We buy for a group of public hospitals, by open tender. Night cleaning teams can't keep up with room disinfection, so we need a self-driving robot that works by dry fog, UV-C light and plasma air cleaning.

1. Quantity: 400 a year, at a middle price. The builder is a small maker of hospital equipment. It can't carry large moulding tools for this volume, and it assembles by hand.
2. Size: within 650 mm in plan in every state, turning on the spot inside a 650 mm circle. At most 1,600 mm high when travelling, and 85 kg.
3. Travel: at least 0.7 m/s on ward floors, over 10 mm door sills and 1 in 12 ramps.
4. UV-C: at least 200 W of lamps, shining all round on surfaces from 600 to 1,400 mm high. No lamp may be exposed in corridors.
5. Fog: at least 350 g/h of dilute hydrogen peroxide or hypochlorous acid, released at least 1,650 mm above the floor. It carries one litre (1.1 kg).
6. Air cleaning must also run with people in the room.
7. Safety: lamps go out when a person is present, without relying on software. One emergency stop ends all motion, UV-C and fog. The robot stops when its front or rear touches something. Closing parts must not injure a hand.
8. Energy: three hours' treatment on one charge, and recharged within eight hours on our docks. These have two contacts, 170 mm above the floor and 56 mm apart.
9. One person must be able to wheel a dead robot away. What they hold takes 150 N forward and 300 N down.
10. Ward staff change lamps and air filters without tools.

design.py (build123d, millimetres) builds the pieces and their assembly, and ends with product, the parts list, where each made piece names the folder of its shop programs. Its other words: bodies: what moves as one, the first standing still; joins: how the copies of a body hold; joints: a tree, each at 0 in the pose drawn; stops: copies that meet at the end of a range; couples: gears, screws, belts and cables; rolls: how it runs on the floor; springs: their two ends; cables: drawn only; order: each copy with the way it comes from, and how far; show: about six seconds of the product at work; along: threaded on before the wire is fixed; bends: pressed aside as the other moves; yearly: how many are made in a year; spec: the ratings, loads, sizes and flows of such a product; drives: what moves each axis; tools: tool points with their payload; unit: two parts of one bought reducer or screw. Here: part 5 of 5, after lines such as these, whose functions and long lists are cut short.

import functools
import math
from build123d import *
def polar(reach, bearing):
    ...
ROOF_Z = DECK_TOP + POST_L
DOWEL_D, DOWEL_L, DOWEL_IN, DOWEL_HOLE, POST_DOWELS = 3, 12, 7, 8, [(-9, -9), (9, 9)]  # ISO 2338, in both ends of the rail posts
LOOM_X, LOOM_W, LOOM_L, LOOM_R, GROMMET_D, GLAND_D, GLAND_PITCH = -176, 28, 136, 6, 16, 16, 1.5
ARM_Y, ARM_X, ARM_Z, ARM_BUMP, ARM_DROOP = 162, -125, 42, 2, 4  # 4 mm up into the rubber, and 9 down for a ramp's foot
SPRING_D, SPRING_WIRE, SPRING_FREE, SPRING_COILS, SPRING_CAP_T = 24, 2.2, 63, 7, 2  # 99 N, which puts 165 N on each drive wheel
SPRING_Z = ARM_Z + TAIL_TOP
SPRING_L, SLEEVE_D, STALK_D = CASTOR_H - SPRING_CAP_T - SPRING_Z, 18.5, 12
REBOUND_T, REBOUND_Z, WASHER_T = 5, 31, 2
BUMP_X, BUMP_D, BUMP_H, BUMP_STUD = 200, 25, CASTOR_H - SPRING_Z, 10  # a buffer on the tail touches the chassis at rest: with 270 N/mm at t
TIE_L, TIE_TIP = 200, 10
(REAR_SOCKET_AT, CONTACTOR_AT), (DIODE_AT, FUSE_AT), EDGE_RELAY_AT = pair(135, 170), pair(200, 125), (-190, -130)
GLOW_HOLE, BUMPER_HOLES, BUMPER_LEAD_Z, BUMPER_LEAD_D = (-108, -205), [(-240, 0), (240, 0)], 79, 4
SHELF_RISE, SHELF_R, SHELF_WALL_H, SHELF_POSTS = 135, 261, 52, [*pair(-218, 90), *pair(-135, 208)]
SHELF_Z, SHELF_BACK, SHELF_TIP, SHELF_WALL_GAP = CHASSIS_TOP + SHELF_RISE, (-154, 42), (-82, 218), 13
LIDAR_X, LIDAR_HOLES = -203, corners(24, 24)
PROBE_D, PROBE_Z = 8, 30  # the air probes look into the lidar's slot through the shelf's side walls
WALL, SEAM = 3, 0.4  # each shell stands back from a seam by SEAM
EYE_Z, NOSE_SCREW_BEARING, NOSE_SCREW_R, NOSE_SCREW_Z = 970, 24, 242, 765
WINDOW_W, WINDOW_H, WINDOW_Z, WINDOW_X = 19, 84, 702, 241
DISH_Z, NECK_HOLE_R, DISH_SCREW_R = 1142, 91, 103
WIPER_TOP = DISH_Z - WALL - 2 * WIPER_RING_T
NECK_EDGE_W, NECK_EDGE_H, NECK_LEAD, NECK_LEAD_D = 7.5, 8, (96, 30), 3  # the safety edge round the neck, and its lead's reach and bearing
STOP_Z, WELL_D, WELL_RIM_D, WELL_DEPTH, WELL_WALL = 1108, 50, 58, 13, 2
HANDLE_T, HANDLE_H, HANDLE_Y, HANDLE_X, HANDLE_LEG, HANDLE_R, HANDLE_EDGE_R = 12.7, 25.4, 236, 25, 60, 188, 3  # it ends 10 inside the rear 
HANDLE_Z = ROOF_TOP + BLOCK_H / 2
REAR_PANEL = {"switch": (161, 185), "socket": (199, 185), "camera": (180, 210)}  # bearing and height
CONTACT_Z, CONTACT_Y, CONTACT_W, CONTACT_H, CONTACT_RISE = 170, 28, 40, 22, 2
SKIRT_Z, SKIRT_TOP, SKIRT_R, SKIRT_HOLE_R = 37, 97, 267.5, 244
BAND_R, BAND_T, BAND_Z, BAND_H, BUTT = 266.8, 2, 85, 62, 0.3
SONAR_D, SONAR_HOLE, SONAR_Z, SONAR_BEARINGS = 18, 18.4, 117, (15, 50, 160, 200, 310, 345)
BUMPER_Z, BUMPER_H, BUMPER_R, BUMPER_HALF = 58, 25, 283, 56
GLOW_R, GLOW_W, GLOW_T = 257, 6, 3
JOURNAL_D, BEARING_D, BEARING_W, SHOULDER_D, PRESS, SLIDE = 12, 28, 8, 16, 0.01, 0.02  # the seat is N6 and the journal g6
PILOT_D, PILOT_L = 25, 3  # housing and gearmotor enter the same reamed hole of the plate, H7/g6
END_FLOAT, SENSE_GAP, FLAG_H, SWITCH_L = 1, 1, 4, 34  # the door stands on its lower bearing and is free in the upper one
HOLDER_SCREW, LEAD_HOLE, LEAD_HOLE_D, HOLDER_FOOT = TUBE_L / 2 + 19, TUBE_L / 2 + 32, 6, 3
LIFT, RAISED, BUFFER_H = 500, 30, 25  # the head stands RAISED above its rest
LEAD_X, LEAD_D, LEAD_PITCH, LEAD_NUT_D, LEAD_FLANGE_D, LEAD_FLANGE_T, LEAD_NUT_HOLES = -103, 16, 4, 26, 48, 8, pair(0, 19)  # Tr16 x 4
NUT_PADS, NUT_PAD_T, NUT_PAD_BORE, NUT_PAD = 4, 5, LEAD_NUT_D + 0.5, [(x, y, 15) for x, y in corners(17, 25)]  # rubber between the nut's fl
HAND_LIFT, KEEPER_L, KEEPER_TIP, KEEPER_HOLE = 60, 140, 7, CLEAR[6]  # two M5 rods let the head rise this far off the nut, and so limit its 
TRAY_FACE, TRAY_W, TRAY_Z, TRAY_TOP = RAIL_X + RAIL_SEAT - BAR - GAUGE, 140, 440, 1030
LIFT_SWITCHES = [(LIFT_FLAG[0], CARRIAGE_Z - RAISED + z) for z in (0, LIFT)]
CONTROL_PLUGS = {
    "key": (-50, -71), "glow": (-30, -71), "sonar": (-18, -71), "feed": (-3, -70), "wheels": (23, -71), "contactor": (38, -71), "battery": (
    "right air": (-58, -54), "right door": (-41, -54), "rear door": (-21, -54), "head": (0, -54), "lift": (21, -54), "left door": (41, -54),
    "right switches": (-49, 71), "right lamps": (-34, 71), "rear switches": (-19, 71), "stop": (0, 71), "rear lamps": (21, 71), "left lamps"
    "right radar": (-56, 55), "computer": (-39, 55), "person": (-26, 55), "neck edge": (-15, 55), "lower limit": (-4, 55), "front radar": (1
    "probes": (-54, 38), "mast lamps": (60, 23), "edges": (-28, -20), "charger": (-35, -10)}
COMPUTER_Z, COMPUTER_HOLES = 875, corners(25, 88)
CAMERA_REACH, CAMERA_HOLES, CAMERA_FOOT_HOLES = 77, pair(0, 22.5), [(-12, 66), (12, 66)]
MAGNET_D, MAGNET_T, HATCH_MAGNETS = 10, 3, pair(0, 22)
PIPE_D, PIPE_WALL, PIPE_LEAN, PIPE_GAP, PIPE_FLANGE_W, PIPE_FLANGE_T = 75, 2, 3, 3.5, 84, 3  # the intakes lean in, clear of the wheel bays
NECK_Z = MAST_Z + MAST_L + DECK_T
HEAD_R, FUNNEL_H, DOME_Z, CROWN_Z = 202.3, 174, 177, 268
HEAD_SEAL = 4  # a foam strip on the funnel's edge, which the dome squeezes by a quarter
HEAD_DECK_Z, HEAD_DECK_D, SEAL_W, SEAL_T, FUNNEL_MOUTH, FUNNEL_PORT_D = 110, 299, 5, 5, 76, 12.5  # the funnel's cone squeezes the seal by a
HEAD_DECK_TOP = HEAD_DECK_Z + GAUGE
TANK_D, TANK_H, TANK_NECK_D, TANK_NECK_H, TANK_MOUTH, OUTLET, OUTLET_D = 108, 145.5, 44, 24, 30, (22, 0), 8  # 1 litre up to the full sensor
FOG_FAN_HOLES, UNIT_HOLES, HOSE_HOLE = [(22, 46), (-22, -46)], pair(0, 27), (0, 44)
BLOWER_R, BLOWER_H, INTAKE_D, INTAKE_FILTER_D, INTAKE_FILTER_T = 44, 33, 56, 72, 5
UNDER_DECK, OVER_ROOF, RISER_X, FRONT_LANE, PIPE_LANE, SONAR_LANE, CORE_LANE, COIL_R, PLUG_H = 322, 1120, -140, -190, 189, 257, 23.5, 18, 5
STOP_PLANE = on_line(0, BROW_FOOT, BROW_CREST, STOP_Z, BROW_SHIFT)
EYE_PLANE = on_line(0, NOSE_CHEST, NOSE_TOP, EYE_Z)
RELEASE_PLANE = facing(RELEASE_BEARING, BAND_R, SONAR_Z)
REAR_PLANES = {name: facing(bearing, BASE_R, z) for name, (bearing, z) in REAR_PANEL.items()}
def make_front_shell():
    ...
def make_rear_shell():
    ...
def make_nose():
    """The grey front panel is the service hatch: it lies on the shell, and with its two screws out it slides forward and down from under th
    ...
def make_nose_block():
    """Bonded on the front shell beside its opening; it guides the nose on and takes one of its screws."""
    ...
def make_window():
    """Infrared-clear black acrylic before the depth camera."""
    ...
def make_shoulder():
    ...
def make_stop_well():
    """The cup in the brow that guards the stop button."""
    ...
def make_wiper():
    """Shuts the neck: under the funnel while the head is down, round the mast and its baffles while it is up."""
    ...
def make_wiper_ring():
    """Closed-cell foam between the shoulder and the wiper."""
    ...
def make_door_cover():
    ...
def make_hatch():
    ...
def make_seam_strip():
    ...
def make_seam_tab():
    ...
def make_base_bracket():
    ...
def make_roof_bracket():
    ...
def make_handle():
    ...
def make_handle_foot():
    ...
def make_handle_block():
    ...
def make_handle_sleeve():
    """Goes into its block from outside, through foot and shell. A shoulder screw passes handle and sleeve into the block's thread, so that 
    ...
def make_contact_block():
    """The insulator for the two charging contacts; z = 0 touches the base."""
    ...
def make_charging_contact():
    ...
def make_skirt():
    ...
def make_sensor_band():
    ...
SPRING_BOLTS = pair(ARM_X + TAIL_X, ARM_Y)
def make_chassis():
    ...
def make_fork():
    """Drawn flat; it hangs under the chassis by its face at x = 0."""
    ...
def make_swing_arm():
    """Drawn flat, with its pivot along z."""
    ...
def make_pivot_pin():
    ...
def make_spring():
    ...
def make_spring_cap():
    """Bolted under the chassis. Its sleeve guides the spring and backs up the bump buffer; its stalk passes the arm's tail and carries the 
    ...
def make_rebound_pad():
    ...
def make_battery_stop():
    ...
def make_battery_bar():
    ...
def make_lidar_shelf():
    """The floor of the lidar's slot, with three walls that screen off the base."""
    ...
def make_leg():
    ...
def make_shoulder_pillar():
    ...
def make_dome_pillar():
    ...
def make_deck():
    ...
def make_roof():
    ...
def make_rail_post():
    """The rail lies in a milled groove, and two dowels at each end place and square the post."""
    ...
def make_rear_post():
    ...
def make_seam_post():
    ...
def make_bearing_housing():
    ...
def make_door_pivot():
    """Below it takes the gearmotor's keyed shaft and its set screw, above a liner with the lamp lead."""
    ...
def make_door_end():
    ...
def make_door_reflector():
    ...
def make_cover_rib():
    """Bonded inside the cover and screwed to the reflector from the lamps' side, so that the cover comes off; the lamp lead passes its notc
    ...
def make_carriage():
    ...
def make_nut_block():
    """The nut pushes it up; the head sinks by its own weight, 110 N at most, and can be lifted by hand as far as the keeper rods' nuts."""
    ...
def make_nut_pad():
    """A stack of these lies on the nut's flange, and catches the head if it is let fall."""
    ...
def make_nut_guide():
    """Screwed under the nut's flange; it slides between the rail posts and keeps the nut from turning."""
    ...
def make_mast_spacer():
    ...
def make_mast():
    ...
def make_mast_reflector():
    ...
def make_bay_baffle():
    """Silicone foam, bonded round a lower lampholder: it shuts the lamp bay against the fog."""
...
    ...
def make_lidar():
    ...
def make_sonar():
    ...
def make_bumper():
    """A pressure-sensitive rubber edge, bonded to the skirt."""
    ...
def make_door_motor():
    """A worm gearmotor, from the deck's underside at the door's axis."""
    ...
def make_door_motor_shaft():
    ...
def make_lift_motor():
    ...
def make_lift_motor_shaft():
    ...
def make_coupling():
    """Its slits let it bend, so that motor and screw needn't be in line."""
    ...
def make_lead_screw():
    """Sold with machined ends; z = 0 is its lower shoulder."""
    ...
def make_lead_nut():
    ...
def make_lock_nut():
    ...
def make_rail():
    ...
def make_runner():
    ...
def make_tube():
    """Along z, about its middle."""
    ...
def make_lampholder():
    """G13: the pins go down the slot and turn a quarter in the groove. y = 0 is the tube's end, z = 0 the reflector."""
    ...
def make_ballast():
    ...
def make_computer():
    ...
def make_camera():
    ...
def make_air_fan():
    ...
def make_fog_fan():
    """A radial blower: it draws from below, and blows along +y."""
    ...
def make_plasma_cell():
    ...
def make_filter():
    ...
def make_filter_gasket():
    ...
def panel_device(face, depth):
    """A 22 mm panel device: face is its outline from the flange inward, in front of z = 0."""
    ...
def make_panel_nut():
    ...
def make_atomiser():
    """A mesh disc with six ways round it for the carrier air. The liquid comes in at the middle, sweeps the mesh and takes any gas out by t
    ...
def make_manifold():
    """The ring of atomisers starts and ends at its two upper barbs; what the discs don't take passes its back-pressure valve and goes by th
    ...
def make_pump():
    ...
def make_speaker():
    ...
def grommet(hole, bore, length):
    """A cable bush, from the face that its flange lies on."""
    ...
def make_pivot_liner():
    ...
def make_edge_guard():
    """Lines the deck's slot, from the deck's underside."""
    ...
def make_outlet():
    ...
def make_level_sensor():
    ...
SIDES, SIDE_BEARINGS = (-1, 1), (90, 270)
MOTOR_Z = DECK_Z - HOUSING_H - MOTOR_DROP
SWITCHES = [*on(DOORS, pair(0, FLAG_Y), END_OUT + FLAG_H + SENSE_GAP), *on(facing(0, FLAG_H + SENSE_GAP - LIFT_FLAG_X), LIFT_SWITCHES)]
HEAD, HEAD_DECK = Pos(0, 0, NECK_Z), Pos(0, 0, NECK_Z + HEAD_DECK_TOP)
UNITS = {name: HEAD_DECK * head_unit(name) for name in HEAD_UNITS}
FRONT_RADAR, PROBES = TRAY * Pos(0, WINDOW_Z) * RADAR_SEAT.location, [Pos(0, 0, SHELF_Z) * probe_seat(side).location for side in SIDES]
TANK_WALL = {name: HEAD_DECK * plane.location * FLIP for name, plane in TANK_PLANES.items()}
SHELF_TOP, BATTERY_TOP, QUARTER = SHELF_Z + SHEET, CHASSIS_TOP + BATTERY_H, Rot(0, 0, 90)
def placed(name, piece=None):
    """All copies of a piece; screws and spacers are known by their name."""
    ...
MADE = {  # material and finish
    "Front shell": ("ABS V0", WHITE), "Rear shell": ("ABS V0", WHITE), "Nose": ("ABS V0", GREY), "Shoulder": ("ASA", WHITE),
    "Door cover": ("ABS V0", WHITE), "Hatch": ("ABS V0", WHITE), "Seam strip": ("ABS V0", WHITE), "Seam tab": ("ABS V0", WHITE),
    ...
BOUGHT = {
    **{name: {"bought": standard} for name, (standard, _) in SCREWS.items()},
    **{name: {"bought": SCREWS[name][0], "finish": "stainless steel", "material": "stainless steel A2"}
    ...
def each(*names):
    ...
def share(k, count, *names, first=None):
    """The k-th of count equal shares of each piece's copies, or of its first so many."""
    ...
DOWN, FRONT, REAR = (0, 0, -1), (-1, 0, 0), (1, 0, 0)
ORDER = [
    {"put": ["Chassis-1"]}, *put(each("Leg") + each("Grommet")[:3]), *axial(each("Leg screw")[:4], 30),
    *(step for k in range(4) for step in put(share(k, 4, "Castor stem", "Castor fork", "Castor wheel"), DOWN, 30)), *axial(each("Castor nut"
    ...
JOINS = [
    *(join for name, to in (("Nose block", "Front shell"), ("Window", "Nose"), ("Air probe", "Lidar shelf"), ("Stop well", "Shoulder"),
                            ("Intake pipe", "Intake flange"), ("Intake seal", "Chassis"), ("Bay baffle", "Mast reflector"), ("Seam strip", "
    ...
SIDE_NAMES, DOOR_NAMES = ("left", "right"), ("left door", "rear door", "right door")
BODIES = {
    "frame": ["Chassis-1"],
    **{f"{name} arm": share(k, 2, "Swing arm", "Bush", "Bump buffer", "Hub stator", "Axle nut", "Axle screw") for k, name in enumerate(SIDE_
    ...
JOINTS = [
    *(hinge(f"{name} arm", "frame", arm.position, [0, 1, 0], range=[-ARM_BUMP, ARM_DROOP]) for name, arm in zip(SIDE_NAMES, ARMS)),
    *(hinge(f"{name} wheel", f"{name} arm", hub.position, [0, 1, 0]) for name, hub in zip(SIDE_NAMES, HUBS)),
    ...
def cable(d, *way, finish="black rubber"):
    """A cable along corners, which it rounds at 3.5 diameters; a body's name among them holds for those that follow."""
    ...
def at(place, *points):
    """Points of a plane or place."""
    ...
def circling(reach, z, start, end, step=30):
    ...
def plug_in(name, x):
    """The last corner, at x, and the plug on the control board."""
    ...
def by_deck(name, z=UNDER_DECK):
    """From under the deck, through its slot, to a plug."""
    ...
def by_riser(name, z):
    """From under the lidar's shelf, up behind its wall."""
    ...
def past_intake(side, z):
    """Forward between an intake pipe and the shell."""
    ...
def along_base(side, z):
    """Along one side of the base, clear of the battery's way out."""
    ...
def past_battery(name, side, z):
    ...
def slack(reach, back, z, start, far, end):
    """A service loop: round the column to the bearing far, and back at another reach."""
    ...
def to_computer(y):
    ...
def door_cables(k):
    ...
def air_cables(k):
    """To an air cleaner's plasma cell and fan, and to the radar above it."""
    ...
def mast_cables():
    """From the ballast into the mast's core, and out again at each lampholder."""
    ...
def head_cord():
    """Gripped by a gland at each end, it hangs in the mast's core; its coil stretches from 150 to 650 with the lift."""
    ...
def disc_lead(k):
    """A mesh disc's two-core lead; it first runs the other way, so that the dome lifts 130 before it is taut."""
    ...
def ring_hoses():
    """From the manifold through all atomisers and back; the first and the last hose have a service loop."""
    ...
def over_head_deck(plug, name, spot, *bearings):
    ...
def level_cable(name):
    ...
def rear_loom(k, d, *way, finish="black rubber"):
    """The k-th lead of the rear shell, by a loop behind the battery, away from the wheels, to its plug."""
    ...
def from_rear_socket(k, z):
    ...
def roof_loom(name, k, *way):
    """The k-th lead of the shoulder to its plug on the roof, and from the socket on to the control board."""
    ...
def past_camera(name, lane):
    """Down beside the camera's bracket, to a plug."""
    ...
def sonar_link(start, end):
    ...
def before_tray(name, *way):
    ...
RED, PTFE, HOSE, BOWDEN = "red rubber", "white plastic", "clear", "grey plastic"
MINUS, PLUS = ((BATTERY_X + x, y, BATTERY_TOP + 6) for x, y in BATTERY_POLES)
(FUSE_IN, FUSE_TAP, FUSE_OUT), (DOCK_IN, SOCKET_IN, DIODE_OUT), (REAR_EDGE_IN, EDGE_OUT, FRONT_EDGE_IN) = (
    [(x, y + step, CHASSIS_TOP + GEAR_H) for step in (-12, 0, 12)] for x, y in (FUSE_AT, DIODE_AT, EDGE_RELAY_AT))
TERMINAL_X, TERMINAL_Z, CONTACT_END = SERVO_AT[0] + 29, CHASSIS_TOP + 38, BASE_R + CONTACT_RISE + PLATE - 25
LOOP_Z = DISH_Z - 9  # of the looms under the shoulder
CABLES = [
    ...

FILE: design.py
    # the rear shell's loom, and from its socket on
    rear_loom(0, 4, (CONTACT_END, CONTACT_Y, CONTACT_Z), (226, CONTACT_Y, CONTACT_Z), (218, 62, CONTACT_Z), finish=RED),
    rear_loom(1, 4, (CONTACT_END, -CONTACT_Y, CONTACT_Z), (222, -CONTACT_Y, CONTACT_Z), (210, 52, CONTACT_Z)),
    rear_loom(2, 5, *at(REAR_PLANES["socket"], (0, 0, -24), (0, 0, -52))),
    rear_loom(3, 4, *at(REAR_PLANES["switch"], (0, 0, -36), (0, 0, -58)), (200, 20, REAR_PANEL["switch"][1])),
    rear_loom(4, 3, *at(REAR_PLANES["camera"], (0, 0, -24), (0, 0, -50)), (223, 45, REAR_PANEL["camera"][1])),
    *(cable(4, *from_rear_socket(k, z), (*inlet[:2], z), inlet, finish=RED) for k, inlet, z in ((0, DOCK_IN, 148), (2, SOCKET_IN, 155))),
    cable(4, DIODE_OUT, (*DIODE_OUT[:2], 148), (212, -60, 148), (212, 60, 148), (FUSE_OUT[0] + 9, FUSE_OUT[1], 150), (FUSE_OUT[0] + 9, *FUSE_OUT[1:]), finish=RED),
    cable(4, *from_rear_socket(1, 165), (182, -100, 215), (182, *MINUS[1:]), (MINUS[0] + 9, *MINUS[1:])),
    cable(4, *from_rear_socket(3, UNDER_DECK - 24), *past_battery("key", -1, UNDER_DECK - 24)),
    cable(3, *from_rear_socket(4, UNDER_DECK - 4), *along_base(-1, UNDER_DECK - 4), (LOOM_X, -50, UNDER_DECK - 4), *to_computer(-50)[1:]),
    cable(3, *at(RELEASE_PLANE, (0, 6, -40), (0, 6, -54)), (205, -80, 146), (165, -140, 175), (152, -148, UNDER_DECK - 16), *past_battery("charger", -1, UNDER_DECK - 16)),
    cable(3, (DIODE_AT[0] - 9, *SOCKET_IN[1:]), (DIODE_AT[0] - 9, DIODE_AT[1], 200), (160, DIODE_AT[1], UNDER_DECK - 12), *past_battery("charger", -1, UNDER_DECK - 12)),
    # sensors of the base
    cable(4, (LIDAR_X, 0, SHELF_TOP), (LIDAR_X, 0, 214), (RISER_X + 6, -44, 214), (RISER_X + 6, -44, SHELF_Z + SHELF_WALL_H + 16), *to_computer(-63)),
    *(sonar_link(start, end) for start, end in ((15, 50), (310, 345), (345, 375))),
    *(cable(3, (*polar(SONAR_LANE, start), SONAR_Z + SONAR_D / 2), *circling(SONAR_LANE, SONAR_Z + 23, start, end, 15), (*polar(SONAR_LANE, end), SONAR_Z + SONAR_D / 2))
      for start, end in ((160, 200), (200, 310))),  # over the brake release and the fuse block
    *(cable(2.5, *at(probe, (0, 0, -24), (0, 0, -36), (30, 0, -36)), (RISER_X, side * 105, SHELF_Z + PROBE_Z + 30), *by_deck("probes", SHELF_Z + PROBE_Z + 30)) for probe, side in zip(PROBES, SIDES)),
    cable(3, (*polar(BAND_R - 15, 345), SONAR_Z), (*polar(228, 345), SONAR_Z), (*polar(228, 345), 195), *by_riser("sonar", 195)),
    cable(3, (-SKIRT_R - 3, 0, BUMPER_LEAD_Z), (*BUMPER_HOLES[0], BUMPER_LEAD_Z), (*BUMPER_HOLES[0], 160), (-195, -70, 160), (*FRONT_EDGE_IN[:2], 160), FRONT_EDGE_IN),
    cable(3, (SKIRT_R + 3, 0, BUMPER_LEAD_Z), (*BUMPER_HOLES[1], BUMPER_LEAD_Z), (*BUMPER_HOLES[1], 135), (178, -122, 177), (166, -184, 177), *past_intake(-1, 177), (-20, -122, 165), (-150, -122, 165),
          (*REAR_EDGE_IN[:2], 165), REAR_EDGE_IN),
    cable(4, EDGE_OUT, (*EDGE_OUT[:2], 190), (-170, -40, 190), *by_riser("edges", 190)),
    cable(3, (EDGE_OUT[0] + 8, *EDGE_OUT[1:]), (EDGE_OUT[0] + 8, EDGE_OUT[1], 155), (TERMINAL_X, -27, 158), (TERMINAL_X, -27, TERMINAL_Z)),
    cable(3, (*(v * GLOW_R / math.hypot(*GLOW_HOLE) for v in GLOW_HOLE), SKIRT_Z - GLOW_T / 2), (*GLOW_HOLE, SKIRT_Z - GLOW_T / 2), (*GLOW_HOLE, 200), (RISER_X, -100, 200), *by_riser("glow", 200)),
    # lift, doors and air cleaners
    cable(5, (LEAD_X, 0, MOTOR_Z - 122), (LEAD_X, 0, MOTOR_Z - 144), *by_riser("lift", MOTOR_Z - 144)),
    *(line for k in range(3) for line in door_cables(k)), *air_cables(0), *air_cables(1),
    *(before_tray(name, *at(switch, (0, 0, SWITCH_L)), (FRONT_LANE - 6, -y, z), (FRONT_LANE - 6, -CONTROL_PLUGS[name][0], z + step))
      for name, switch, (y, z), step in zip(("lower limit", "upper limit"), SWITCHES[6:], LIFT_SWITCHES, (40, -40))),
    # shoulder, front panel and computer
    *roof_loom("stop", 0, *at(STOP_PLANE, (0, 0, -WELL_DEPTH - 42), (0, 0, -WELL_DEPTH - 56)), (-172, -28, ROOF_Z - 16), (-172, -28, LOOP_Z), *slack(134, 160, LOOP_Z, 25, 85, 45)),
    *roof_loom("neck edge", 1, (*polar(*NECK_LEAD), DISH_Z), (*polar(*NECK_LEAD), WIPER_TOP - 10), (*polar(120, NECK_LEAD[1]), WIPER_TOP - 10), *slack(128, 154, LOOP_Z - 5, 40, 90, 45)),
    cable(2.5, *at(EYE_PLANE, (0, 0, -22), (0, 0, -35)), (-220, 20, EYE_Z - 150), (-212, 50, EYE_Z - 150), (-205, 50, EYE_Z), (FRONT_LANE - 6, 30, EYE_Z), *past_camera("person", 30)),
    cable(3, *at(FRONT_RADAR, (-6, 20, -24), (-6, 42, -24)), *past_camera("front radar", -42)),
    cable(4, (TRAY_FACE - 18, 20, COMPUTER_Z - 80), (TRAY_FACE - 18, 20, COMPUTER_Z - 105), (LOOM_X, 39, COMPUTER_Z - 150), *plug_in("computer", LOOM_X)),
    cable(3, (TRAY_FACE - CAMERA_REACH - 8, 12.5, WINDOW_Z + 30), (TRAY_FACE - CAMERA_REACH - 8, 32, WINDOW_Z + 30), (TRAY_FACE - 18, 32, WINDOW_Z + 45), (TRAY_FACE - 18, 32, COMPUTER_Z - 80)),
    # mast and head
    head_cord(), *mast_cables(), *(disc_lead(k) for k in range(9)), *ring_hoses(),
    over_head_deck("fan", "fan", (26, 15, BLOWER_H), 325, 350), over_head_deck("speaker", "speaker", (0, 0, 20), 325, 355, 30), over_head_deck("pump", "pump", (6, 0, 62), 325, 355, 30, 65, 100),
    level_cable("low"), level_cable("full"),
    cable(3, "head", *at(UNITS["manifold"], (19, 0, 10), (30, 0, 10), (30, 0, 60), (18, 0, 85)), *at(TANK_WALL["return"], (0, 0, -36), (0, 0, -18)), finish=HOSE),
    cable(4, "head", *at(HEAD_DECK, (*OUTLET, -18), (*OUTLET, -36)), *at(UNITS["pump"], (*HOSE_HOLE, -18), (*HOSE_HOLE, 15), (0, 21, 15)), finish=HOSE),
    cable(4, "head", *at(UNITS["pump"], (0, -21, 11), (0, -40, 11)), *at(UNITS["manifold"], (0, 40, 11), (0, 21, 11)), finish=HOSE),
]


if __name__ == "__main__":
    assembly = Compound(children=[
        *placed("Chassis", make_chassis()),  # Chassis
        *placed("Leg", make_leg()),  # Leg
        *placed("Castor stem", make_castor_stem()),  # Castor stem
        *placed("Castor fork", make_castor_fork()),  # Castor fork
        *placed("Castor nut", nut(10, 3)),  # Castor nut
        *placed("Castor wheel", make_castor_wheel()),  # Castor wheel
        *placed("Fork", make_fork()),  # Fork
        *placed("Swing arm", make_swing_arm()),  # Swing arm
        *placed("Bush", make_bush()),  # Bush
        *placed("Pivot pin", make_pivot_pin()),  # Pivot pin
        *placed("Pin clip", make_clip()),  # Pin clip
        *placed("Hub stator", make_hub_stator()),  # Hub stator
        *placed("Hub rotor", make_hub_rotor()),  # Hub rotor
        *placed("Tyre", make_tyre()),  # Tyre
        *placed("Axle nut", nut(16)),  # Axle nut
        *placed("Spring", make_spring()),  # Spring
        *placed("Spring cap", make_spring_cap()),  # Spring cap
        *placed("Rebound pad", make_rebound_pad()),  # Rebound pad
        *placed("Bump buffer", shaft((6, -BUMP_STUD, 0), (BUMP_D, 0, BUMP_H))),  # Bump buffer
        *placed("Spring washer", collar(8.4, SPRING_D, 0, WASHER_T)),  # Spring washer
        *placed("Spring nut", nut(8, 2.4, 6.8)),  # Spring nut
        *placed("Battery", make_battery()),  # Battery
        *placed("Battery bar", make_battery_bar()),  # Battery bar
        *placed("Battery stop", make_battery_stop()),  # Battery stop
        *placed("Tie rod", shaft((6, -TIE_L, 0))),  # Tie rod
        *placed("Tie nut", nut(6, 1.8)),  # Tie nut
        *placed("Servo drive", make_servo_drive()),  # Servo drive
        *placed("Contactor", make_contactor()),  # Contactor
        *placed("Main fuse", fuse_case()),  # Main fuse
        *placed("Charge diode", fuse_case()),  # Charge diode
        *placed("Edge relay", fuse_case()),  # Edge relay
        *placed("Loom socket", make_loom_socket()),  # Loom socket
        *placed("Shelf spacer"),  # Shelf spacer
        *placed("Lidar shelf", make_lidar_shelf()),  # Lidar shelf
        *placed("Lidar", make_lidar()),  # Lidar
        *placed("Base bracket", make_base_bracket()),  # Base bracket
        *placed("Skirt", make_skirt()),  # Skirt
        *placed("Skirt spacer"),  # Skirt spacer
        *placed("Sensor band", make_sensor_band()),  # Sensor band
        *placed("Bumper", make_bumper()),  # Bumper
        *placed("Glow strip", make_glow_strip()),  # Glow strip
        *placed("Sonar", make_sonar()),  # Sonar
        *placed("Deck", make_deck()),  # Deck
        *placed("Roof", make_roof()),  # Roof
        *placed("Rail post", make_rail_post()),  # Rail post
        *placed("Rear post", make_rear_post()),  # Rear post
        *placed("Seam post", make_seam_post()),  # Seam post
        *placed("Dowel", shaft((DOWEL_D, 0, DOWEL_L))),  # Dowel
        *placed("Roof plug", shaft((PILOT_D + 0.4, -3, 0), (PILOT_D + 4, 0, 1))),  # Roof plug
        *placed("Person radar", make_radar()),  # Person radar
        *placed("Bearing housing", make_bearing_housing()),  # Bearing housing
        *placed("Outer ring", collar(17.7, BEARING_D, 0, BEARING_W)),  # Outer ring
        *placed("Inner ring", collar(JOURNAL_D, 17.1, 0, BEARING_W)),  # Inner ring
        *placed("Door motor", make_door_motor()),  # Door motor
        *placed("Door motor shaft", make_door_motor_shaft()),  # Door motor shaft
        *placed("Lift motor", make_lift_motor()),  # Lift motor
        *placed("Lift motor shaft", make_lift_motor_shaft()),  # Lift motor shaft
        *placed("Motor spacer"),  # Motor spacer
        *placed("Coupling", make_coupling()),  # Coupling
        *placed("Lead screw", make_lead_screw()),  # Lead screw
        *placed("Lock nut", make_lock_nut()),  # Lock nut
        *placed("Rail", make_rail()),  # Rail
        *placed("Buffer", shaft((5, -6, 0), (16, 0, BUFFER_H))),  # Buffer
        *placed("Switch", shaft((8, 0, 30), (6.5, 30, SWITCH_L))),  # Switch
        *placed("Switch nut", nut(8)),  # Switch nut
        *placed("Edge guard", make_edge_guard()),  # Edge guard
        *placed("Cord gland", make_gland()),  # Cord gland
        *placed("Door cover", make_door_cover()),  # Door cover
        *placed("Cover rib", make_cover_rib()),  # Cover rib
        *placed("Door reflector", make_door_reflector()),  # Door reflector
        *placed("Door end", make_door_end()),  # Door end
        *placed("Door pivot", make_door_pivot()),  # Door pivot
        *placed("Door lug"),  # Door lug
        *placed("Pivot liner", make_pivot_liner()),  # Pivot liner
        *placed("Reflector nut", clinch_nut(3, 6.3, 1.5)),  # Reflector nut
        *placed("Door ballast", make_ballast()),  # Door ballast
        *placed("Mast ballast", make_ballast()),  # Mast ballast
        *placed("Lampholder", make_lampholder()),  # Lampholder
        *placed("UV tube", make_tube()),  # UV tube
        *placed("Carriage", make_carriage()),  # Carriage
        *placed("Runner", make_runner()),  # Runner
        *placed("Nut block", make_nut_block()),  # Nut block
        *placed("Lead nut", make_lead_nut()),  # Lead nut
        *placed("Nut guide", make_nut_guide()),  # Nut guide

        *placed("Nut pad", make_nut_pad()),  # Nut pad
        *placed("Keeper rod", shaft((5, -KEEPER_L, 0))),  # Keeper rod
        *placed("Keeper nut", nut(5, 1.5)),  # Keeper nut
        *placed("Mast spacer", make_mast_spacer()),  # Mast spacer
        *placed("Mast", make_mast()),  # Mast
        *placed("Mast cap", make_mast_cap()),  # Mast cap
        *placed("Mast reflector", make_mast_reflector()),  # Mast reflector
        *placed("Bay baffle", make_bay_baffle()),  # Bay baffle
        *placed("Tray", make_tray()),  # Tray
        *placed("Computer", make_computer()),  # Computer
        *placed("Camera bracket", make_camera_bracket()),  # Camera bracket
        *placed("Depth camera", make_camera()),  # Depth camera
        *placed("Control board", make_control_board()),  # Control board
        *placed("Fog board", make_fog_board()),  # Fog board
        *placed("Board spacer"),  # Board spacer
        *placed("Shield spacer"),  # Shield spacer
        *placed("Board shield", make_board_shield()),  # Board shield
        *placed("Board hood", make_board_hood()),  # Board hood
        *placed("Duct", make_duct()),  # Duct
        *placed("Duct pad", make_duct_pad()),  # Duct pad
        *placed("Duct seal", make_duct_seal()),  # Duct seal
        *placed("Filter seat", make_filter_seat()),  # Filter seat
        *placed("Plasma cell", make_plasma_cell()),  # Plasma cell
        *placed("Air fan", make_air_fan()),  # Air fan
        *placed("Clinch nut", clinch_nut(4, 7.9, 2)),  # Clinch nut
        *placed("Filter", make_filter()),  # Filter
        *placed("Filter gasket", make_filter_gasket()),  # Filter gasket
        *placed("Filter rail", make_filter_rail()),  # Filter rail
        *placed("Intake flange", make_intake_flange()),  # Intake flange
        *placed("Intake pipe", make_intake_pipe()),  # Intake pipe
        *placed("Intake seal", collar(PIPE_D - PIPE_WALL - SEAL_W, PIPE_D - PIPE_WALL + SEAL_W, 0, SEAL_T)),  # Intake seal
        *placed("Hatch", make_hatch()),  # Hatch
        *placed("Hatch magnet", shaft((MAGNET_D, 0, MAGNET_T))),  # Hatch magnet
        *placed("Front shell", make_front_shell()),  # Front shell
        *placed("Rear shell", make_rear_shell()),  # Rear shell
        *placed("Nose", make_nose()),  # Nose
        *placed("Nose block", make_nose_block()),  # Nose block
        *placed("Shoulder", make_shoulder()),  # Shoulder
        *placed("Wiper", make_wiper()),  # Wiper
        *placed("Wiper ring", make_wiper_ring()),  # Wiper ring
        *placed("Neck edge", make_neck_edge()),  # Neck edge
        *placed("Window", make_window()),  # Window
        *placed("Air probe", shaft((13, -24, 0), (PROBE_D - 0.2, 0, 8))),  # Air probe
        *placed("Person detector", panel_device([(14.5, 1.5), (8, 2), (5, 5.5, 8), (0, 5.5)], 22)),  # Person detector
        *placed("Stop well", make_stop_well()),  # Stop well
        *placed("Stop button", panel_device([(14.5, 9), (9, 9), (9, 12), (20, 12), (20, 19, 3), (8, 22, 20), (0, 22)], 42)),  # Stop button
        *placed("Shoulder pillar", make_shoulder_pillar()),  # Shoulder pillar
        *placed("Main switch", panel_device([(14.5, 3), (8, 4), (8, 7), (0, 7)], 36)),  # Main switch
        *placed("Charging socket", panel_device([(14.5, 3), (9, 3), (9, -8), (0, -8)], 24)),  # Charging socket
        *placed("Dock camera", panel_device([(14.5, 2), (6, 3), (5, 1), (0, 1.5)], 24)),  # Dock camera
        *placed("Release body", make_release_body()),  # Release body
        *placed("Release lever", make_release_lever()),  # Release lever
        *placed("Panel nut", make_panel_nut()),  # Panel nut
        *placed("Contact block", make_contact_block()),  # Contact block
        *placed("Charging contact", make_charging_contact()),  # Charging contact
        *placed("Contact nut", nut(5)),  # Contact nut
        *placed("Seam strip", make_seam_strip()),  # Seam strip
        *placed("Seam tab", make_seam_tab()),  # Seam tab
        *placed("Roof bracket", make_roof_bracket()),  # Roof bracket
        *placed("Handle", make_handle()),  # Handle
        *placed("Handle sleeve", make_handle_sleeve()),  # Handle sleeve
        *placed("Handle foot", make_handle_foot()),  # Handle foot
        *placed("Handle block", make_handle_block()),  # Handle block
        *placed("Funnel", make_funnel()),  # Funnel
        *placed("Dome", make_dome()),  # Dome
        *placed("Head band", make_head_band()),  # Head band
        *placed("Cap", make_cap()),  # Cap
        *placed("Cap ring", make_cap_ring()),  # Cap ring
        *placed("Cap magnet", shaft((MAGNET_D, 0, MAGNET_T))),  # Cap magnet
        *placed("Nozzle", make_nozzle()),  # Nozzle
        *placed("Atomiser", make_atomiser()),  # Atomiser
        *placed("Head spacer"),  # Head spacer
        *placed("Head deck", make_head_deck()),  # Head deck
        *placed("Deck seal", collar(HEAD_DECK_D - 2 * SEAL_W, HEAD_DECK_D, -SEAL_T, 0)),  # Deck seal
        *placed("Head seal", collar(2 * (HEAD_R - 0.1 - HEAD_SEAL), 2 * (HEAD_R - 0.1), 0, HEAD_SEAL)),  # Head seal
        *placed("Intake filter", shaft((INTAKE_FILTER_D, 0, INTAKE_FILTER_T))),  # Intake filter
        *placed("Dome pillar", make_dome_pillar()),  # Dome pillar
        *placed("Grommet", grommet(GROMMET_D + 0.4, 13, 7)),  # Grommet
        *placed("Tight grommet", grommet(GROMMET_D + 1.5, 4, 7)),  # Tight grommet
        *placed("Cord grommet", grommet(GROMMET_D + 1.5, 6, 7)),  # Cord grommet
        *placed("Lead grommet", grommet(LEAD_HOLE_D + 0.4, 4, 3)),  # Lead grommet
        *placed("Tank", make_tank()),  # Tank
        *placed("Tank pad", make_tank_pad()),  # Tank pad
        *placed("Tank outlet", make_outlet()),  # Tank outlet
        *placed("Level sensor", make_level_sensor()),  # Level sensor
        *placed("Filler plug", shaft((TANK_MOUTH + 3, -6, -WALL), (TANK_MOUTH + 1.5, -WALL, 0), (38, 0, 3), (12, 3, 7))),  # Filler plug
        *placed("Fog fan", make_fog_fan()),  # Fog fan
        *placed("Speaker", make_speaker()),  # Speaker
        *placed("Pump", make_pump()),  # Pump
        *placed("Manifold", make_manifold()),  # Manifold
        *placed("Leg screw"),  # Leg screw
        *placed("Post screw"),  # Post screw
        *placed("Seam post screw"),  # Seam post screw
        *placed("Fork screw"),  # Fork screw
        *placed("Axle screw"),  # Axle screw
        *placed("Spring bolt"),  # Spring bolt
        *placed("Gear screw"),  # Gear screw
        *placed("Angle screw"),  # Angle screw
        *placed("Shelf screw"),  # Shelf screw
        *placed("Lidar screw"),  # Lidar screw
        *placed("Skirt screw"),  # Skirt screw
        *placed("Door motor screw"),  # Door motor screw
        *placed("Door stop screw"),  # Door stop screw
        *placed("Lift motor screw"),  # Lift motor screw
        *placed("Housing screw"),  # Housing screw
        *placed("Coupling screw"),  # Coupling screw
        *placed("Rail screw"),  # Rail screw
        *placed("Runner screw"),  # Runner screw
        *placed("Nut block screw"),  # Nut block screw
        *placed("Mast screw"),  # Mast screw
        *placed("Mast lamp screw"),  # Mast lamp screw
        *placed("Mast ballast screw"),  # Mast ballast screw
        *placed("Door lamp screw"),  # Door lamp screw
        *placed("Door ballast screw"),  # Door ballast screw
        *placed("Set screw"),  # Set screw
        *placed("Ear screw"),  # Ear screw
        *placed("Cover screw"),  # Cover screw
        *placed("Pivot screw"),  # Pivot screw
        *placed("Flag screw"),  # Flag screw
        *placed("Tray screw"),  # Tray screw
        *placed("Computer screw"),  # Computer screw
        *placed("Tray bracket screw"),  # Tray bracket screw
        *placed("Camera screw"),  # Camera screw
        *placed("Board screw"),  # Board screw
        *placed("Duct screw"),  # Duct screw
        *placed("Plasma screw"),  # Plasma screw
        *placed("Air fan screw"),  # Air fan screw
        *placed("Roof bracket screw"),  # Roof bracket screw
        *placed("Roof unit screw"),  # Roof unit screw
        *placed("Block screw"),  # Block screw
        *placed("Handle screw", make_handle_screw()),  # Handle screw
        *placed("Nose screw"),  # Nose screw
        *placed("Filter rail screw"),  # Filter rail screw
        *placed("Radar screw"),  # Radar screw
        *placed("Seam screw"),  # Seam screw
        *placed("Contact screw"),  # Contact screw
        *placed("Shoulder screw"),  # Shoulder screw
        *placed("Shoulder pillar screw"),  # Shoulder pillar screw
        *placed("Funnel screw"),  # Funnel screw
        *placed("Head deck screw"),  # Head deck screw
        *placed("Dome pillar screw"),  # Dome pillar screw
        *placed("Dome screw"),  # Dome screw
        *placed("Fog fan screw"),  # Fog fan screw
        *placed("Head unit screw"),  # Head unit screw
    ])

product = {
    "name": "Hospital disinfection robot",
    "yearly": 400,
    "pieces": {**{name: {"folder": name.lower().replace(" ", "_"), "material": material, "finish": finish} for name, (material, finish) in MADE.items()}, **BOUGHT},
    "bodies": BODIES,
    "joins": JOINS,
    "joints": JOINTS,
    "stops": [
        *({"joint": f"{name} arm", "at": at, "between": [f"Swing arm-{k + 1}", f"{stop}-{k + 1}"]}
          for k, name in enumerate(SIDE_NAMES) for at, stop in ((-ARM_BUMP, "Spring cap"), (ARM_DROOP, "Rebound pad"))),
        {"joint": "lift", "at": -RAISED, "between": ["Carriage-1", "Buffer-1"]},
        {"joint": "lift", "at": LIFT - RAISED, "between": ["Carriage-1", "Buffer-3"]},
        {"joint": "hand lift", "at": 0, "between": ["Nut block-1", f"Nut pad-{NUT_PADS}"]},
        {"joint": "hand lift", "at": HAND_LIFT, "between": ["Nut block-1", "Keeper nut-3"]},
        *({"joint": name, "at": at, "between": [f"Door lug-{k + 1}", stop]} for k, name in enumerate(DOOR_NAMES) for at, stop in zip((0, 180), share(k, 3, "Door stop screw"))),
    ],
    "couples": [{"follows": "lift screw", "drive": "lift", "ratio": -360 / LEAD_PITCH, "between": ["Lead screw-1", "Lead nut-1"], "unit": True}],
    "bends": [["Wiper-1", "Funnel-1"], *([buffer, "Chassis-1"] for buffer in each("Bump buffer"))],
    "springs": [{"copy": f"Spring-{k + 1}", "from": ["frame", [*at, SPRING_Z + SPRING_L]], "to": [f"{name} arm", [*at, SPRING_Z]]} for k, (name, at) in enumerate(zip(SIDE_NAMES, SPRING_BOLTS))],
    "drives": [
        *({"joint": f"{name} wheel", "by": [f"Hub stator-{k + 1}", f"Hub rotor-{k + 1}"], "rated": 4, "peak": 12, "speed": 540, "brake": True} for k, name in enumerate(SIDE_NAMES)),
        *({"joint": name, "by": [f"Door motor-{k + 1}", f"Door motor shaft-{k + 1}"], "rated": 2, "peak": 4, "speed": 36} for k, name in enumerate(DOOR_NAMES)),
        {"joint": "lift", "by": ["Lift motor-1", "Lift motor shaft-1"], "rated": 200, "peak": 200, "speed": 20},
    ],
    "tools": [{"on": "Tank-1", "at": [0, 0, NECK_Z + HEAD_DECK_TOP + TANK_H / 2], "payload_kg": 1.1}],
    "rolls": {"along": [-1, 0, 0], "wheels": [*([f"{name} wheel", f"Tyre-{k + 1}"] for k, name in enumerate(SIDE_NAMES)), *([f"castor wheel {k}", f"Castor wheel-{k}"] for k in range(1, 5))]},
    "cables": CABLES,
    "order": ORDER,
    "show": [
        {"move": {"roll": 500, "lift": -RAISED}, "seconds": 1.5},
        {"move": {"lift": LIFT - RAISED, **dict.fromkeys(DOOR_NAMES, 180)}, "seconds": 2.5},
        {"light": True, "seconds": 0.5},
        {"move": {"roll": 900}, "seconds": 1.5},
        {"light": False, "seconds": 0.2},
        {"move": {"lift": 0, **dict.fromkeys(DOOR_NAMES, 0)}, "seconds": 1.5},
    ],
    "spec": {"size": [2 * BUMPER_R, 544, 1442], "grams": 70000,
             "volts": 25.6, "watts": 380, "run_hours": 3,
             "loads": [{"on": "Handle-1", "newtons": newtons, "way": list(way), "at": [HANDLE_X + HANDLE_LEG + HANDLE_R, 0, HANDLE_Z]} for newtons, way in ((150, FRONT), (300, DOWN))]},
}
